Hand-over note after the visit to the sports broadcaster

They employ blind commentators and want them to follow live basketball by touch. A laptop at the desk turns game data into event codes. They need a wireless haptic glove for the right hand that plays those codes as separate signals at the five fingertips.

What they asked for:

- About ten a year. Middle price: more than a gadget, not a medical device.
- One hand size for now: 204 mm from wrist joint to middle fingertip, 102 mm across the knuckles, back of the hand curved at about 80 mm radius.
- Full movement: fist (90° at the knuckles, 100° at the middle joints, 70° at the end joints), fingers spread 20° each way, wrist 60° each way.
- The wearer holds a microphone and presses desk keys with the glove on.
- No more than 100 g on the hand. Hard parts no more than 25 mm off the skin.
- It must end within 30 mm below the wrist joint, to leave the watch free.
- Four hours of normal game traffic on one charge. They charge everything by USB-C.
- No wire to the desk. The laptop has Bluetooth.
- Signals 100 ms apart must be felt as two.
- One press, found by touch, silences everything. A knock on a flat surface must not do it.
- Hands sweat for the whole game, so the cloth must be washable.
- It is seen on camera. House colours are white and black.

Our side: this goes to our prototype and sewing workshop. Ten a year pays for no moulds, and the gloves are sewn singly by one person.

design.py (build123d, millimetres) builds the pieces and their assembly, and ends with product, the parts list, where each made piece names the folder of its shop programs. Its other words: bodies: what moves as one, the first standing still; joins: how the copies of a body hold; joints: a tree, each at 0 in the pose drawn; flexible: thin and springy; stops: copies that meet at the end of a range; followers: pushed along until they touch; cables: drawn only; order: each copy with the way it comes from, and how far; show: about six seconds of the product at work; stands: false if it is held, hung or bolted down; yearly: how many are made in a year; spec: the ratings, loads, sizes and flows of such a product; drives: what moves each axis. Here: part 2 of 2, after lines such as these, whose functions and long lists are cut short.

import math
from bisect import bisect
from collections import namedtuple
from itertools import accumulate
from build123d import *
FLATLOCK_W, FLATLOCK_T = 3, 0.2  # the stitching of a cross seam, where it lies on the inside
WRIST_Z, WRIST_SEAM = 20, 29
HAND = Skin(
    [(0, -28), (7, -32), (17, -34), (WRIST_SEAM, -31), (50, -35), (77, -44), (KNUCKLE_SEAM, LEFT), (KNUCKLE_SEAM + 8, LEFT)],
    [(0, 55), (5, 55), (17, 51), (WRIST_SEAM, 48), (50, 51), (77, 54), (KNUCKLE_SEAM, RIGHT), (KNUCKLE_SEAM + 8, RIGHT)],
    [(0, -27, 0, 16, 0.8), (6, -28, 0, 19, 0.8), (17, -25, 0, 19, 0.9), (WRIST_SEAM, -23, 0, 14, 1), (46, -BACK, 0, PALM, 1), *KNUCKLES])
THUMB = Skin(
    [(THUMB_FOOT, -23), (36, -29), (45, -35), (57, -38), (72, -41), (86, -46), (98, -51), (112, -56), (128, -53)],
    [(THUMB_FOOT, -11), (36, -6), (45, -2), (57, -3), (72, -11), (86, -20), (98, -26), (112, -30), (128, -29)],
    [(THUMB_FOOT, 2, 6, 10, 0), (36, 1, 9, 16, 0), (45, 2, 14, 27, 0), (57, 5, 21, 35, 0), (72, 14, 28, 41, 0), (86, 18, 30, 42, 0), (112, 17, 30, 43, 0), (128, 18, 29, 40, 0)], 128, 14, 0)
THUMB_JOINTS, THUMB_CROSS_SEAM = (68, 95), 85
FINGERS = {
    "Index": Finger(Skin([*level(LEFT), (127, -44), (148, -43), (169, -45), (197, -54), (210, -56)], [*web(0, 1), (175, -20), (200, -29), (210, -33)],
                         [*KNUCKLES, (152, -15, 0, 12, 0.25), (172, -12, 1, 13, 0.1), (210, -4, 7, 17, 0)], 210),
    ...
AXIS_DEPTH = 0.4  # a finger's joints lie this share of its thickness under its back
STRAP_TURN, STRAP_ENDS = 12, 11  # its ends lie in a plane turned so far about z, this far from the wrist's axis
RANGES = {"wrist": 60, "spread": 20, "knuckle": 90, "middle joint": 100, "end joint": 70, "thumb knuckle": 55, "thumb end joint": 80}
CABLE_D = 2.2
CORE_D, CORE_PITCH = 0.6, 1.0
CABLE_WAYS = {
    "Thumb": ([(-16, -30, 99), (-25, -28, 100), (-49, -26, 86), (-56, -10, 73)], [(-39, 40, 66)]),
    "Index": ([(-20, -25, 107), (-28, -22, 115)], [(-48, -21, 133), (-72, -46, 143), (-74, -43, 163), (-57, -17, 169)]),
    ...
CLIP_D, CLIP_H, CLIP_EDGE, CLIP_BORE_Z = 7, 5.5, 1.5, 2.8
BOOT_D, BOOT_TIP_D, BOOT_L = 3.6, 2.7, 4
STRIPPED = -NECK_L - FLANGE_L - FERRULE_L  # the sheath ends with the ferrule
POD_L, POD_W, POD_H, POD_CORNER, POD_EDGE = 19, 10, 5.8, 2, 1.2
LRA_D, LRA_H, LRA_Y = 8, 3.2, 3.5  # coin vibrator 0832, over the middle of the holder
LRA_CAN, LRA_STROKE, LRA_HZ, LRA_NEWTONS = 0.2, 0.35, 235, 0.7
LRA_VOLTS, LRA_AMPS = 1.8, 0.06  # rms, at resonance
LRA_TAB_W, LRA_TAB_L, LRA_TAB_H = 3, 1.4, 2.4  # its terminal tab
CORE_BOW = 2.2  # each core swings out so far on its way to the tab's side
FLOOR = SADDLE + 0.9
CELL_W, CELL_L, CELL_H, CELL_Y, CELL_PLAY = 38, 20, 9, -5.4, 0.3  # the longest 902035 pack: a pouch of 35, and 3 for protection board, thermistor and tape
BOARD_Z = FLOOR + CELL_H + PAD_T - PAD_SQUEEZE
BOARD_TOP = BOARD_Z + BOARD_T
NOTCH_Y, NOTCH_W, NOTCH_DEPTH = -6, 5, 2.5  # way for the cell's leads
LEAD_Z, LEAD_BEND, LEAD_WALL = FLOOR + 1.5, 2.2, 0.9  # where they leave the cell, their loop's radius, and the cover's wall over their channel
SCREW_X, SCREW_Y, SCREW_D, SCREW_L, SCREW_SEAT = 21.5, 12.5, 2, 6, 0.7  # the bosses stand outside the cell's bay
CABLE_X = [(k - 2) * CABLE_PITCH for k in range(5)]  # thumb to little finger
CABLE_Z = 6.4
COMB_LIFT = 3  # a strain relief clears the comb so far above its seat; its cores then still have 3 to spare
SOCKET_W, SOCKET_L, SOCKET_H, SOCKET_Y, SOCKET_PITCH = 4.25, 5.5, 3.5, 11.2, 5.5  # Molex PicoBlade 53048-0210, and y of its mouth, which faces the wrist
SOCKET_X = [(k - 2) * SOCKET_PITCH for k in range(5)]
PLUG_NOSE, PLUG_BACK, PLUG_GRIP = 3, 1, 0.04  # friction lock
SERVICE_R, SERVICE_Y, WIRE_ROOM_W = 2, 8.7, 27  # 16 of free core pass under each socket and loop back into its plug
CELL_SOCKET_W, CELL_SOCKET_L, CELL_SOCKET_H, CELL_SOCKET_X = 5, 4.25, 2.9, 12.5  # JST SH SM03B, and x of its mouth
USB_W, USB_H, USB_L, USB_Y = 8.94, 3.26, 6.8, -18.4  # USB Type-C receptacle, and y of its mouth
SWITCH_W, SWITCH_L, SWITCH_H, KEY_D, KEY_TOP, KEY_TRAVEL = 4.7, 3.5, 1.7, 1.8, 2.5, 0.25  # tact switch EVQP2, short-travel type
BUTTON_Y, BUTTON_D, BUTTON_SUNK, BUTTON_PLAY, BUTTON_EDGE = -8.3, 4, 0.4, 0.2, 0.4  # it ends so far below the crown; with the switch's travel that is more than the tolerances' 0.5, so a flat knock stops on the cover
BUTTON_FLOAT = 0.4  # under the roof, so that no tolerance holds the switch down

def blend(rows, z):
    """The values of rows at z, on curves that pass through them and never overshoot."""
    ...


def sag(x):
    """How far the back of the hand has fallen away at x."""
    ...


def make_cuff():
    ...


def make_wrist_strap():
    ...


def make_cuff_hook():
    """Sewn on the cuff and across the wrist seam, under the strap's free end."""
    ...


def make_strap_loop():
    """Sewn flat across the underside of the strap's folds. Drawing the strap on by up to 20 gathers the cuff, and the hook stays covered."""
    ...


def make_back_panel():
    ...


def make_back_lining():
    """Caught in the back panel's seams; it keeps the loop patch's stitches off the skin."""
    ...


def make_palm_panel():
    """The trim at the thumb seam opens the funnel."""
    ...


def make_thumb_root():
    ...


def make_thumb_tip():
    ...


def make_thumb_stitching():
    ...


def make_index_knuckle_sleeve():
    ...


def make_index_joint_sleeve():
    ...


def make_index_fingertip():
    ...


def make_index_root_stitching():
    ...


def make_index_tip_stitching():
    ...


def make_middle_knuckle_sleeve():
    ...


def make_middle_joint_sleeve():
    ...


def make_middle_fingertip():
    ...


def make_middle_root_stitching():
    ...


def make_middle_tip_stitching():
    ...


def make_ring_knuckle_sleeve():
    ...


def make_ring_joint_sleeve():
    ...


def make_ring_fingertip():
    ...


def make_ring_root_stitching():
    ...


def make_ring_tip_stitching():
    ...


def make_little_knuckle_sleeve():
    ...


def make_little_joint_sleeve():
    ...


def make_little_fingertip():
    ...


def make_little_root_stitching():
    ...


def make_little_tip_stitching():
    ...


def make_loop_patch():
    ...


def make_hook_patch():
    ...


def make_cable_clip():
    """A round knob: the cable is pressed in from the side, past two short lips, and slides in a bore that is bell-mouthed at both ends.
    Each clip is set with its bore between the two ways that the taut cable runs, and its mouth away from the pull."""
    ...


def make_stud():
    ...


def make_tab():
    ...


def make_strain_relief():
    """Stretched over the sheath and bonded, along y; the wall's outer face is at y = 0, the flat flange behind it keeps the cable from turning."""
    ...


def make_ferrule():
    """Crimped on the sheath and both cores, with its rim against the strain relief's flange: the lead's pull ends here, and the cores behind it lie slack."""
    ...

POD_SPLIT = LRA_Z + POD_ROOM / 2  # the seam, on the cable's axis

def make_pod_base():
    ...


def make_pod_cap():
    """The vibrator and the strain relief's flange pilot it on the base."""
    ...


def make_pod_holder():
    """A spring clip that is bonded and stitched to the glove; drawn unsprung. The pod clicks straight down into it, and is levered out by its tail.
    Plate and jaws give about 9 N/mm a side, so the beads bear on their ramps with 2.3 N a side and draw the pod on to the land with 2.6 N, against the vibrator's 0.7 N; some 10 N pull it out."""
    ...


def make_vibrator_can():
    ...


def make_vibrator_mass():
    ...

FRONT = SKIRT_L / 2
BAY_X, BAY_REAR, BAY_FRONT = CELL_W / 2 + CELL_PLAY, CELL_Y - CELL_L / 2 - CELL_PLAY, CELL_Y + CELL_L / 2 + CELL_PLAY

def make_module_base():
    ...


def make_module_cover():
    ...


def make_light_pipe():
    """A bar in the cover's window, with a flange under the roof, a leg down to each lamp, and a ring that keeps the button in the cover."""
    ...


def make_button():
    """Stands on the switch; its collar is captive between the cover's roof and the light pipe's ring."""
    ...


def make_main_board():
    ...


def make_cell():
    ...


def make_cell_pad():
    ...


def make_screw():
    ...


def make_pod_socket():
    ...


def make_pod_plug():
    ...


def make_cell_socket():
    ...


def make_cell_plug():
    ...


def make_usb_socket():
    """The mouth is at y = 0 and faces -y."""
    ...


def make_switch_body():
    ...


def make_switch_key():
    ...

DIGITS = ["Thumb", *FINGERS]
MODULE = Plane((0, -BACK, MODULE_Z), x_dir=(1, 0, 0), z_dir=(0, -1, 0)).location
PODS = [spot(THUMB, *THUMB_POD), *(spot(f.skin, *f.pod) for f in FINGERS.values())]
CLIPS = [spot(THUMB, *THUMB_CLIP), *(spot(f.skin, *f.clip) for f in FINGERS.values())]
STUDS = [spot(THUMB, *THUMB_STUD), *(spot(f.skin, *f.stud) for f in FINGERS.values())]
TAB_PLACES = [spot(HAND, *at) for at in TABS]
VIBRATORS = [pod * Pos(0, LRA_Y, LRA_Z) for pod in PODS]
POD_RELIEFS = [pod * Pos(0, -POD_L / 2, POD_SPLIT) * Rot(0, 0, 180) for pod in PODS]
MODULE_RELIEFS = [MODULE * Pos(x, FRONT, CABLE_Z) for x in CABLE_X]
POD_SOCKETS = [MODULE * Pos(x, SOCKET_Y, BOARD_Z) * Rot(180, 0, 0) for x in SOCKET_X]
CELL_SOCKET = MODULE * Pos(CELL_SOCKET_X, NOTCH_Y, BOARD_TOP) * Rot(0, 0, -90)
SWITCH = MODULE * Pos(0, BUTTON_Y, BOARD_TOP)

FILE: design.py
SCREWS = [MODULE * Pos(sx * SCREW_X, sy * SCREW_Y, SCREW_SEAT) * Rot(180, 0, 0) for sx in (-1, 1) for sy in (-1, 1)]

if __name__ == "__main__":
    clip, stud, tab, relief, screw = make_cable_clip(), make_stud(), make_tab(), make_strain_relief(), make_screw()
    holder, pod_base, pod_cap, can, mass = make_pod_holder(), make_pod_base(), make_pod_cap(), make_vibrator_can(), make_vibrator_mass()
    ferrule, pod_socket, pod_plug = make_ferrule(), make_pod_socket(), make_pod_plug()
    assembly = Compound(children=[
        Location() * make_cuff(),  # Cuff-1
        Rot(0, 0, STRAP_TURN) * make_wrist_strap(),  # Wrist strap-1
        Location() * make_cuff_hook(),  # Cuff hook-1
        Location() * make_strap_loop(),  # Strap loop-1
        Location() * make_back_panel(),  # Back panel-1
        Location() * make_back_lining(),  # Back lining-1
        Location() * make_palm_panel(),  # Palm panel-1
        Location() * make_thumb_root(),  # Thumb root-1
        Location() * make_thumb_tip(),  # Thumb tip-1
        Location() * make_thumb_stitching(),  # Thumb stitching-1
        Location() * make_index_knuckle_sleeve(),  # Index knuckle sleeve-1
        Location() * make_index_joint_sleeve(),  # Index joint sleeve-1
        Location() * make_index_fingertip(),  # Index fingertip-1
        Location() * make_index_root_stitching(),  # Index root stitching-1
        Location() * make_index_tip_stitching(),  # Index tip stitching-1
        Location() * make_middle_knuckle_sleeve(),  # Middle knuckle sleeve-1
        Location() * make_middle_joint_sleeve(),  # Middle joint sleeve-1
        Location() * make_middle_fingertip(),  # Middle fingertip-1
        Location() * make_middle_root_stitching(),  # Middle root stitching-1
        Location() * make_middle_tip_stitching(),  # Middle tip stitching-1
        Location() * make_ring_knuckle_sleeve(),  # Ring knuckle sleeve-1
        Location() * make_ring_joint_sleeve(),  # Ring joint sleeve-1
        Location() * make_ring_fingertip(),  # Ring fingertip-1
        Location() * make_ring_root_stitching(),  # Ring root stitching-1
        Location() * make_ring_tip_stitching(),  # Ring tip stitching-1
        Location() * make_little_knuckle_sleeve(),  # Little knuckle sleeve-1
        Location() * make_little_joint_sleeve(),  # Little joint sleeve-1
        Location() * make_little_fingertip(),  # Little fingertip-1
        Location() * make_little_root_stitching(),  # Little root stitching-1
        Location() * make_little_tip_stitching(),  # Little tip stitching-1
        *[place * clip for place in CLIPS],  # Cable clip
        *[place * stud for place in STUDS],  # Stud
        *[place * tab for place in TAB_PLACES],  # Tab
        *[place * holder for place in PODS],  # Pod holder
        *[place * pod_base for place in PODS],  # Pod base
        *[place * pod_cap for place in PODS],  # Pod cap
        *[place * can for place in VIBRATORS],  # Vibrator can
        *[place * mass for place in VIBRATORS],  # Vibrator mass
        *[place * relief for place in POD_RELIEFS + MODULE_RELIEFS],  # Strain relief
        *[place * ferrule for place in POD_RELIEFS + MODULE_RELIEFS],  # Ferrule
        MODULE * make_loop_patch(),  # Loop patch-1
        MODULE * make_hook_patch(),  # Hook patch-1
        MODULE * make_module_base(),  # Module base-1
        MODULE * make_module_cover(),  # Module cover-1
        MODULE * make_light_pipe(),  # Light pipe-1
        MODULE * Pos(0, BUTTON_Y) * make_button(),  # Button-1
        MODULE * Pos(0, CELL_Y, FLOOR) * make_cell(),  # Cell-1
        MODULE * Pos(0, CELL_Y, FLOOR + CELL_H) * make_cell_pad(),  # Cell pad-1
        MODULE * Pos(0, 0, BOARD_Z) * make_main_board(),  # Main board-1
        MODULE * Pos(0, USB_Y, BOARD_TOP) * make_usb_socket(),  # USB socket-1
        SWITCH * make_switch_body(),  # Switch body-1
        SWITCH * make_switch_key(),  # Switch key-1
        CELL_SOCKET * make_cell_socket(),  # Cell socket-1
        CELL_SOCKET * make_cell_plug(),  # Cell plug-1
        *[place * pod_socket for place in POD_SOCKETS],  # Pod socket
        *[place * pod_plug for place in POD_SOCKETS],  # Pod plug
        *[place * screw for place in SCREWS],  # Screw
    ])


# ---------------------------------------------------------------- the product
def at(place, x=0, y=0, z=0):
    return list((place * Pos(x, y, z)).position)


def way(place, x=0, y=0, z=0):
    return list((place * Pos(x, y, z)).position - place.position)


def copies(piece, numbers):
    return [f"{piece}-{k}" for k in numbers]


def made(material, finish, *names):
    return {name: {"folder": name.lower().replace(" ", "_"), "material": material, "finish": finish} for name in names}


def bend(name, on, moves, skin, z, axis, limits, cloth, **more):
    """One of the wearer's joints: the cloth across it bends."""
    x, (back, mid, palm, share) = (blend(skin.left, z)[0] + blend(skin.right, z)[0]) / 2, blend(skin.profile, z)
    back += share * sag(x)
    centre = [x, mid if skin in (HAND, THUMB) else back + AXIS_DEPTH * (palm - back), z]
    return {"name": name, "type": "hinge", "on": on, "moves": moves, "at": centre, "axis": axis, "range": limits, "flexes": cloth, "holds_by": "hand", **more}


def module_core(k, side):
    """From the plug, round a service loop and under the socket into the sheath."""
    x0, x1, z = CABLE_X[k] + side * CORE_PITCH / 2, SOCKET_X[k] + side * CORE_PITCH / 2, BOARD_Z - SOCKET_H / 2
    run = [*(((x0, FRONT + y, CABLE_Z), (0, -1, 0)) for y in (BOOT_L, STRIPPED)), ((x1, SERVICE_Y, z - 2 * SERVICE_R), (0, -1, 0)), ((x1, SERVICE_Y - SERVICE_R, z - SERVICE_R), (0, 0, 1)),
           ((x1, SERVICE_Y, z), (0, 1, 0)), ((x1, SOCKET_Y - PLUG_BACK, z), (0, 1, 0))]
    return [["hand", at(MODULE, *p), way(MODULE, *-Vector(heading))] for p, heading in run[::-1]]


def pod_core(k, side, body):
    """Out of the sheath, in a slack bow to the side of the vibrator's tab."""
    tab_end = LRA_Y - LRA_D / 2 - LRA_TAB_L
    run = [*(((CORE_PITCH / 2, -POD_L / 2 - y), (0, 1)) for y in (BOOT_L, STRIPPED)), ((CORE_BOW, tab_end - 0.4), (0, 1)), ((LRA_TAB_W / 2, tab_end + 1.1), (-0.8, 0.6))]
    return [[body, at(PODS[k], side * x, y, POD_SPLIT), way(PODS[k], side * u, v)] for (x, y), (u, v) in run]


def pod_cable(k, name):
    """The sheath, from the module's strain relief through the clip to the pod's, and in it the two cores from the plug to the vibrator."""
    tip = f"{name.lower()} end"
    knuckle, first = ("hand", "hand") if name == "Thumb" else (f"{name.lower()} knuckle", f"{name.lower()} first")
    before, after = CABLE_WAYS[name]
    onward = math.copysign(1, Vector(way(CLIPS[k], y=1)).dot(Vector(after[0]) - Vector(before[-1])))
    stations = [("hand", at(MODULE_RELIEFS[k], y=STRIPPED), way(MODULE, y=1)), ("hand", at(MODULE_RELIEFS[k], y=BOOT_L), way(MODULE, y=1)),
                *(("hand", p, None) for p in before), (knuckle, at(CLIPS[k], z=CLIP_BORE_Z), way(CLIPS[k], y=onward)), *((first, p, None) for p in after),
                (tip, at(POD_RELIEFS[k], y=BOOT_L), way(PODS[k], y=1)), (tip, at(POD_RELIEFS[k], y=STRIPPED), way(PODS[k], y=1))]
    through = [[body, list(p), heading or list((Vector(stations[i + 1][1]) - Vector(stations[i - 1][1])).normalized())] for i, (body, p, heading) in enumerate(stations)]
    across = list(accumulate((Vector(heading) for *_, heading in through), lambda last, heading: (last - heading * last.dot(heading)).normalized(), initial=Vector(1, 0, 0)))[1:]
    inside = lambda side: [[body, list(Vector(p) + aside * side * CORE_PITCH / 2), heading] for (body, p, heading), aside in zip(through, across)][2:-2]
    cores = [{"d": CORE_D, "finish": f"{colour} plastic", "through": [*module_core(k, side), *inside(side), *pod_core(k, side, tip)]} for side, colour in ((-1, "red"), (1, "blue"))]
    return [{"d": CABLE_D, "finish": "black rubber", "through": through}, *cores]


def cell_lead(y, colour):
    """From the cell's protection board, up the cover's channel and through the board's notch, into its plug."""
    plug_at, loop = at(CELL_SOCKET, -y, PLUG_BACK, CELL_SOCKET_H / 2), CELL_W / 2 + LEAD_BEND
    return {"d": CORE_D, "finish": f"{colour} plastic", "through": [
        ["hand", at(MODULE, CELL_W / 2, NOTCH_Y + y, LEAD_Z), way(MODULE, x=1)], ["hand", at(MODULE, loop, NOTCH_Y + y, LEAD_Z + LEAD_BEND), way(MODULE, z=1)],
        ["hand", at(MODULE, BAY_X, NOTCH_Y + y, FLOOR + CELL_H + CELL_PLAY), way(MODULE, x=-0.7, z=0.7)], ["hand", plug_at, way(MODULE, x=-1)]]}


def put(names, source, travel):
    return {"put": names if isinstance(names, list) else [names], "from": source, "travel": travel}


def lead_end(k, place):
    """A strain relief with the ferrule behind it."""
    return {"group": f"lead end {k}", "steps": [{"put": [f"Strain relief-{k}"]}, put(f"Ferrule-{k}", way(place, y=-1), 5)]}


WHITE, BLACK, PLASTIC = "#f2f2f2 fabric", "#17171c fabric", "#131318 plastic"
FIVE, AT_MODULE, FLEX, OUT, IN = range(1, 6), range(6, 11), [-1, 0, 0], way(MODULE, z=1), way(MODULE, z=-1)
SLEEVES = {name: [f"{name} {part}-1" for part in ("knuckle sleeve", "root stitching", "joint sleeve", "tip stitching", "fingertip")] for name in FINGERS}
VIBRATOR = f"coin linear resonant actuator 0832, {LRA_VOLTS} V rms {LRA_HZ} Hz {LRA_VOLTS * LRA_AMPS:.2f} W"
HOOK_AND_LOOP = "low-profile hook-and-loop pad 52 x 40, die-cut mated pair, hook side self-adhesive"
WRIST_FASTENER = "low-profile sew-on hook-and-loop tape, 16 wide, mated pair"
STITCHING = ["Thumb stitching", *(f"{name} {seam} stitching" for name in FINGERS for seam in ("root", "tip"))]
THREAD = f"textured nylon sewing thread Tex 24, sewn as a flatlock {FLATLOCK_W} wide (ISO 4915 stitch 607)"
TACT_SWITCH = f"tact switch Panasonic EVQP2, 1.0 N, {KEY_TRAVEL} mm travel, 15 V 20 mA"

bodies = {"wrist": ["Cuff-1"], "hand": [
    *(f"{piece}-1" for piece in ("Back panel", "Back lining", "Palm panel", "Wrist strap", "Cuff hook", "Strap loop", "Thumb root", "Cable clip", "Stud", "Loop patch", "Hook patch", "Module base", "Module cover",
                                 "Light pipe", "Cell", "Cell pad", "Main board", "USB socket", "Switch body", "Cell socket", "Cell plug")),
    *(s[0] for s in SLEEVES.values()), *copies("Tab", range(1, 5)), *copies("Screw", range(1, 5)), *copies("Pod socket", FIVE), *copies("Pod plug", FIVE),
    *copies("Strain relief", AT_MODULE), *copies("Ferrule", AT_MODULE)],
    "button": ["Button-1"], "key": ["Switch key-1"], "thumb first": ["Thumb stitching-1"]}
# The finger, thumb and wrist joints are the wearer's own: the glove has no hinge and no stop, and only bends with them
joints = [
    bend("wrist", "wrist", "hand", HAND, WRIST_Z, FLEX, [-RANGES["wrist"], RANGES["wrist"]], "Cuff-1"),
    bend("thumb knuckle", "hand", "thumb first", THUMB, THUMB_JOINTS[0], [0, 1, 0], [0, RANGES["thumb knuckle"]], "Thumb root-1"),
    bend("thumb end joint", "thumb first", "thumb end", THUMB, THUMB_JOINTS[1], [0, 1, 0], [0, RANGES["thumb end joint"]], "Thumb tip-1"),
    {"name": "button", "type": "slide", "on": "hand", "moves": "button", "at": at(SWITCH, z=KEY_TOP), "axis": IN, "range": [-BUTTON_FLOAT, KEY_TRAVEL], "holds_by": "hand"},
    {"name": "key", "type": "slide", "on": "hand", "moves": "key", "at": at(SWITCH, z=KEY_TOP), "axis": IN, "range": [0, KEY_TRAVEL]}]
# Every seam is stitched, and none is glued. The cross seams of each digit are flatlocked while its blanks lie flat; it is then folded, and overlocked inside out
# up one side and over the tip. Webs, thumb, sides, knuckles and cuff follow, inside out, and the glove is turned. Only the cross seams' thread is drawn
# The loop patch and the cuff's hook are sewn on with the knit hooped to its worn width, so they don't bind it.
# The strap is sewn at its little-finger end only, by one bar tack through cuff and back panel; its free end holds by 40 x 16 of loop on the cuff's hook
joins = [
    *([a, b, "sew"] for a, b in (("Back panel-1", "Palm panel-1"), ("Cuff-1", "Back panel-1"), ("Cuff-1", "Palm panel-1"), ("Wrist strap-1", "Cuff-1"), ("Wrist strap-1", "Back panel-1"),
                                 ("Thumb root-1", "Palm panel-1"), ("Loop patch-1", "Back panel-1"),
                                 ("Cuff hook-1", "Cuff-1"), ("Cuff hook-1", "Back panel-1"), ("Strap loop-1", "Wrist strap-1"), ("Back lining-1", "Back panel-1"))),
    *(["Thumb stitching-1", part, "sew"] for part in ("Thumb root-1", "Thumb tip-1")),
    *([a[0], b[0], "sew"] for a, b in zip(SLEEVES.values(), list(SLEEVES.values())[1:])),
    *([tab_copy, "Back panel-1", "glue"] for tab_copy in copies("Tab", range(1, 5))),
    ["Cable clip-1", "Thumb root-1", "glue"], ["Stud-1", "Thumb root-1", "glue"],
    *([f"Ferrule-{k}", f"Strain relief-{k}", "glue"] for k in (*FIVE, *AT_MODULE)),
    ["Hook patch-1", "Module base-1", "glue"], ["Cell-1", "Module base-1", "glue"], ["Cell pad-1", "Cell-1", "glue"],
    ["Light pipe-1", "Module cover-1", "glue"], ["Cell plug-1", "Cell socket-1", "press"],
    *([part, "Main board-1", "solder"] for part in ("USB socket-1", "Switch body-1", "Cell socket-1", *copies("Pod socket", FIVE)))]
for k, (name, finger) in enumerate(FINGERS.items(), 2):
    f, (knuckle, root_seam, middle, tip_seam, tip) = name.lower(), SLEEVES[name]
    bodies |= {f"{f} knuckle": [f"Cable clip-{k}"], f"{f} first": [root_seam, middle, f"Stud-{k}"], f"{f} second": [tip_seam]}
    aside = {f"{other.lower()} spread": RANGES["spread"] * (1 if j > k else -1) for j, other in enumerate(FINGERS, 2) if j != k}  # its neighbours make room
    joints += [
        bend(f"{f} spread", "hand", f"{f} knuckle", finger.skin, finger.joints[0], [0, 1, 0], [-RANGES["spread"], RANGES["spread"]], knuckle, after=aside),
        bend(f"{f} knuckle", f"{f} knuckle", f"{f} first", finger.skin, finger.joints[0], FLEX, [0, RANGES["knuckle"]], knuckle),
        bend(f"{f} middle joint", f"{f} first", f"{f} second", finger.skin, finger.joints[1], FLEX, [0, RANGES["middle joint"]], middle),
        bend(f"{f} end joint", f"{f} second", f"{f} end", finger.skin, finger.joints[2], FLEX, [0, RANGES["end joint"]], tip)]
    joins += [*([knuckle, part, "sew"] for part in ("Back panel-1", "Palm panel-1")), *([a, b, "sew"] for a, b in zip(SLEEVES[name], SLEEVES[name][1:])),
              [f"Cable clip-{k}", knuckle, "glue"], [f"Stud-{k}", middle, "glue"]]
stops = [{"joint": "button", "at": -BUTTON_FLOAT, "between": ["Button-1", "Module cover-1"]}, {"joint": "key", "at": KEY_TRAVEL, "between": ["Switch key-1", "Switch body-1"]}]
drives, pod_steps = [], []
for k, name in enumerate(DIGITS, 1):
    f, up, unit = name.lower(), way(PODS[k - 1], z=1), [f"Vibrator can-{k}", f"Vibrator mass-{k}"]
    tip = SLEEVES[name][-1] if name in SLEEVES else "Thumb tip-1"
    bodies |= {f"{f} end": [tip, *(f"{piece}-{k}" for piece in ("Pod holder", "Pod base", "Pod cap", "Vibrator can", "Strain relief", "Ferrule"))], f"{f} mass": unit[1:]}
    joints.append({"name": f"{f} vibrator", "type": "slide", "on": f"{f} end", "moves": f"{f} mass", "at": at(VIBRATORS[k - 1], z=LRA_H / 2), "axis": up, "range": [-LRA_STROKE, LRA_STROKE]})
    # In the can the mass hangs on a spring, and reaches this force and speed only at resonance
    stops += [{"joint": f"{f} vibrator", "at": end, "between": unit} for end in (-LRA_STROKE, LRA_STROKE)]
    drives.append({"joint": f"{f} vibrator", "by": unit, "rated": LRA_NEWTONS, "peak": LRA_NEWTONS, "speed": round(2 * math.pi * LRA_HZ * LRA_STROKE)})
    joins += [[unit[0], f"Pod base-{k}", "glue"], [f"Pod cap-{k}", f"Pod base-{k}", "glue"], [f"Pod cap-{k}", f"Pod holder-{k}", "snap"],
              [f"Pod holder-{k}", tip, "glue"], [f"Pod holder-{k}", tip, "sew"], [f"Pod plug-{k}", f"Pod socket-{k}", "press"]]
    pod_steps += [lead_end(k, POD_RELIEFS[k - 1]),
                  {"group": f"{f} pod", "steps": [{"put": [f"Pod base-{k}"]}, *(put(part, up, 10) for part in (unit, f"@lead end {k}", f"Pod cap-{k}"))]}]


def pose(**angles):
    """The same angles on all four fingers."""
    return {f"{name.lower()} {joint.replace('_', ' ')}": angle for name in FINGERS for joint, angle in angles.items()}


def pulse(*names):
    return [{"move": {f"{name.lower()} vibrator": stroke for name in names}, "seconds": 0.08} for stroke in (LRA_STROKE, -LRA_STROKE, 0)]


UP = [0, 0, 1]
product = {
    "name": "Haptic glove",
    "yearly": 10,
    "pieces": {
        **made("fabric", WHITE, "Back panel", "Back lining", *(copy[:-2] for sleeves in SLEEVES.values() for copy in sleeves[::2])),
        **made("fabric", BLACK, "Palm panel", "Thumb root", "Thumb tip", "Cuff", "Wrist strap"),
        **made("PA12", PLASTIC, "Module base", "Module cover", "Cable clip", "Stud", "Tab"),
        "Pod holder": {"folder": "pod_holder", "material": "PA12", "finish": PLASTIC, "flexible": True},
        **made("resin", PLASTIC, "Pod base", "Pod cap", "Button"),
        **made("resin", "clear", "Light pipe"),
        **made("foam", "dark grey foam", "Cell pad"),
        **made("FR4", "green", "Main board"),
        **{name: {"bought": THREAD, "finish": BLACK if name.startswith("Thumb") else WHITE, "material": "fabric"} for name in STITCHING},
        # Sold as pairs, but they part by hand: the strap opens, and the module comes off for washing
        "Cuff hook": {"bought": WRIST_FASTENER, "finish": BLACK, "material": "fabric", "grams": 0.2},
        "Strap loop": {"bought": WRIST_FASTENER, "finish": BLACK, "material": "fabric", "grams": 0.3},
        "Loop patch": {"bought": HOOK_AND_LOOP, "finish": BLACK, "material": "fabric", "grams": 0.7},
        "Hook patch": {"bought": HOOK_AND_LOOP, "finish": BLACK, "material": "fabric", "grams": 0.6},
        "Vibrator can": {"bought": VIBRATOR, "finish": "stainless steel 304", "grams": 0.35},
        "Vibrator mass": {"bought": VIBRATOR, "finish": "blackened steel", "grams": 0.9},
        "Strain relief": {"bought": "slip-on strain relief for a 2.2 mm lead", "finish": "black rubber", "material": "rubber", "grams": 0.05},
        "Ferrule": {"bought": "flanged brass crimp ferrule for a 2.2 mm lead", "finish": "brass", "material": "brass C260", "grams": 0.04},
        "Cell": {"bought": f"lithium polymer pack 902035, 3.7 V 650 mAh, with protection circuit and 10k thermistor, {CELL_H} x {CELL_L} x {CELL_W} at most", "finish": "aluminium", "grams": 14},
        "USB socket": {"bought": "USB-C receptacle GCT USB4125, 5 V 3 A", "finish": "stainless steel 304", "grams": 0.5},
        "Switch body": {"bought": TACT_SWITCH, "finish": "stainless steel 304", "grams": 0.02},
        "Switch key": {"bought": TACT_SWITCH, "finish": "black plastic", "grams": 0.002},
        "Cell socket": {"bought": "socket JST SH SM03B, 1 A", "finish": "ivory plastic", "material": "PA6", "grams": 0.08},
        "Cell plug": {"bought": "plug JST SHR-03V, 1 A", "finish": "white plastic", "material": "PA6", "grams": 0.04},
        "Pod socket": {"bought": "socket Molex PicoBlade 53048-0210, 1 A", "finish": "ivory plastic", "material": "PA6", "grams": 0.09},
        "Pod plug": {"bought": "plug Molex PicoBlade 51021-0200, 1 A", "finish": "white plastic", "material": "PA6", "grams": 0.04},
        "Screw": {"bought": f"TAPPING {SCREW_D}x{SCREW_L}", "finish": "stainless steel 304"},
    },
    "bodies": bodies,
    "joins": joins,
    "joints": joints,
    "stops": stops,
    "followers": [{"joint": "key", "between": ["Switch key-1", "Button-1"], "toward": -1}],
    "drives": drives,
    # Rails: VBUS, 5 V 0.25 A from the USB-C socket, feeds only the charger. VBAT, 3.7 V 0.5 A at most, comes from the protected cell by its three
    # leads (plus, minus, thermistor; plug rated 1 A) and a 0.75 A resettable fuse, and feeds five DRV2605L drivers and the regulator. +3V3, 30 mA,
    # feeds radio and I2C switch. Each vibrator, 60 mA rms, has a driver of its own and a lead of two 30 AWG cores to a 1 A plug. The button sits on
    # the board: it wakes the radio, and pulls the drivers' common enable line low through a diode; a resistor holds that line low while the radio is in reset.
    # The leads are plain flexible cable in a TPU sheath, free to slide in their clips, and never stretched. From thumb to little finger they are 158, 173, 178, 169 and 141 long
    # between the boots; the way over the crown of every joint of a full fist takes 149, 162, 170, 162 and 131. A fist only draws the bows flat, with about 0.1 N on the pod's
    "cables": [*(cable for k, name in enumerate(DIGITS) for cable in pod_cable(k, name)), cell_lead(-CORE_PITCH, "red"), cell_lead(0, "black"), cell_lead(CORE_PITCH, "yellow")],
    # Each lead is soldered before its pod is shut, and plugged into the loose board, which lies upside down. The board is then laid in with the leads over the comb,
    # and only then are their strain reliefs snapped in. The pods hang on the closed module until it is on the glove; the leads are pressed into their clips last.
    # The button drops into the upturned cover, and the light pipe is bonded over it.
    "order": [
        {"put": ["Back panel-1"]},
        put(["Loop patch-1", "Hook patch-1"], OUT, 20),
        *(put(f"Tab-{k}", way(place, z=1), 10) for k, place in enumerate(TAB_PLACES, 1)),
        {"group": "palm", "steps": [{"put": ["Palm panel-1"]}, put("Thumb root-1", IN, 40), put("Thumb stitching-1", UP, 15), put("Thumb tip-1", UP, 45)]},
        put("Back lining-1", IN, 40),
        put("@palm", IN, 50),
        *(put(copy, UP, 80) for sleeves in SLEEVES.values() for copy in sleeves),
        put("Cuff-1", [0, 0, -1], 40),
        put(["Cuff hook-1", "Strap loop-1"], OUT, 30),
        put("Wrist strap-1", OUT, 30),
        *(put(f"{piece}-{k}", way(place, z=1), 10) for piece, places in (("Cable clip", CLIPS), ("Stud", STUDS), ("Pod holder", PODS)) for k, place in enumerate(places, 1)),
        *pod_steps,
        {"group": "module", "steps": [
            {"put": ["Module base-1"]},
            put("Cell-1", OUT, 20),
            put("Cell pad-1", OUT, 20),
            *(lead_end(k, place) for k, place in zip(AT_MODULE, MODULE_RELIEFS)),
            {"group": "board", "steps": [
                {"put": ["Main board-1"]},
                put(["USB socket-1", "Cell socket-1"], OUT, 10),
                put(["Switch body-1", "Switch key-1"], OUT, 10),
                put(copies("Pod socket", FIVE), IN, 10),
                put(copies("Pod plug", FIVE), [0, 0, -1], PLUG_NOSE + 1)]},
            put("@board", OUT, 20),
            *(put(f"@lead end {k}", OUT, COMB_LIFT) for k in AT_MODULE),
            put("Cell plug-1", [1, 0, 0], 10),
            {"group": "cover", "steps": [{"put": ["Module cover-1"]}, put("Button-1", IN, 25), put("Light pipe-1", IN, 25)]},
            put("@cover", OUT, 25),
            put(copies("Screw", range(1, 5)), IN, 15)]},
        put("@module", OUT, 30),
        *(put(f"@{name.lower()} pod", way(place, z=1), 10) for name, place in zip(DIGITS, PODS)),
    ],
    "show": [
        {"move": {"button": KEY_TRAVEL}, "light": True, "seconds": 0.2},
        {"move": {"button": 0, "index spread": -6, "middle spread": -2, "ring spread": 2, "little spread": 7, "wrist": -12}, "seconds": 0.7},
        *(step for name in DIGITS for step in pulse(name)),
        {"move": {**pose(spread=0, knuckle=40, middle_joint=62, end_joint=30), "thumb knuckle": 30, "thumb end joint": 42, "wrist": 0}, "seconds": 1.4},
        *pulse(*DIGITS), *pulse(*DIGITS),
        {"move": {**pose(knuckle=15, middle_joint=20, end_joint=12), "thumb knuckle": 8, "thumb end joint": 10, "wrist": 28}, "seconds": 1},
        {"move": {**pose(knuckle=0, middle_joint=0, end_joint=0), "thumb knuckle": 0, "thumb end joint": 0, "wrist": 0}, "seconds": 1},
    ],
    "stands": False,
    # The watts are the mean over a game; with all five vibrators on it takes 0.7 W.
    "spec": {"grams": 92, "size": [None, None, 225], "volts": 3.7, "watts": 0.46, "run_hours": 4},
}
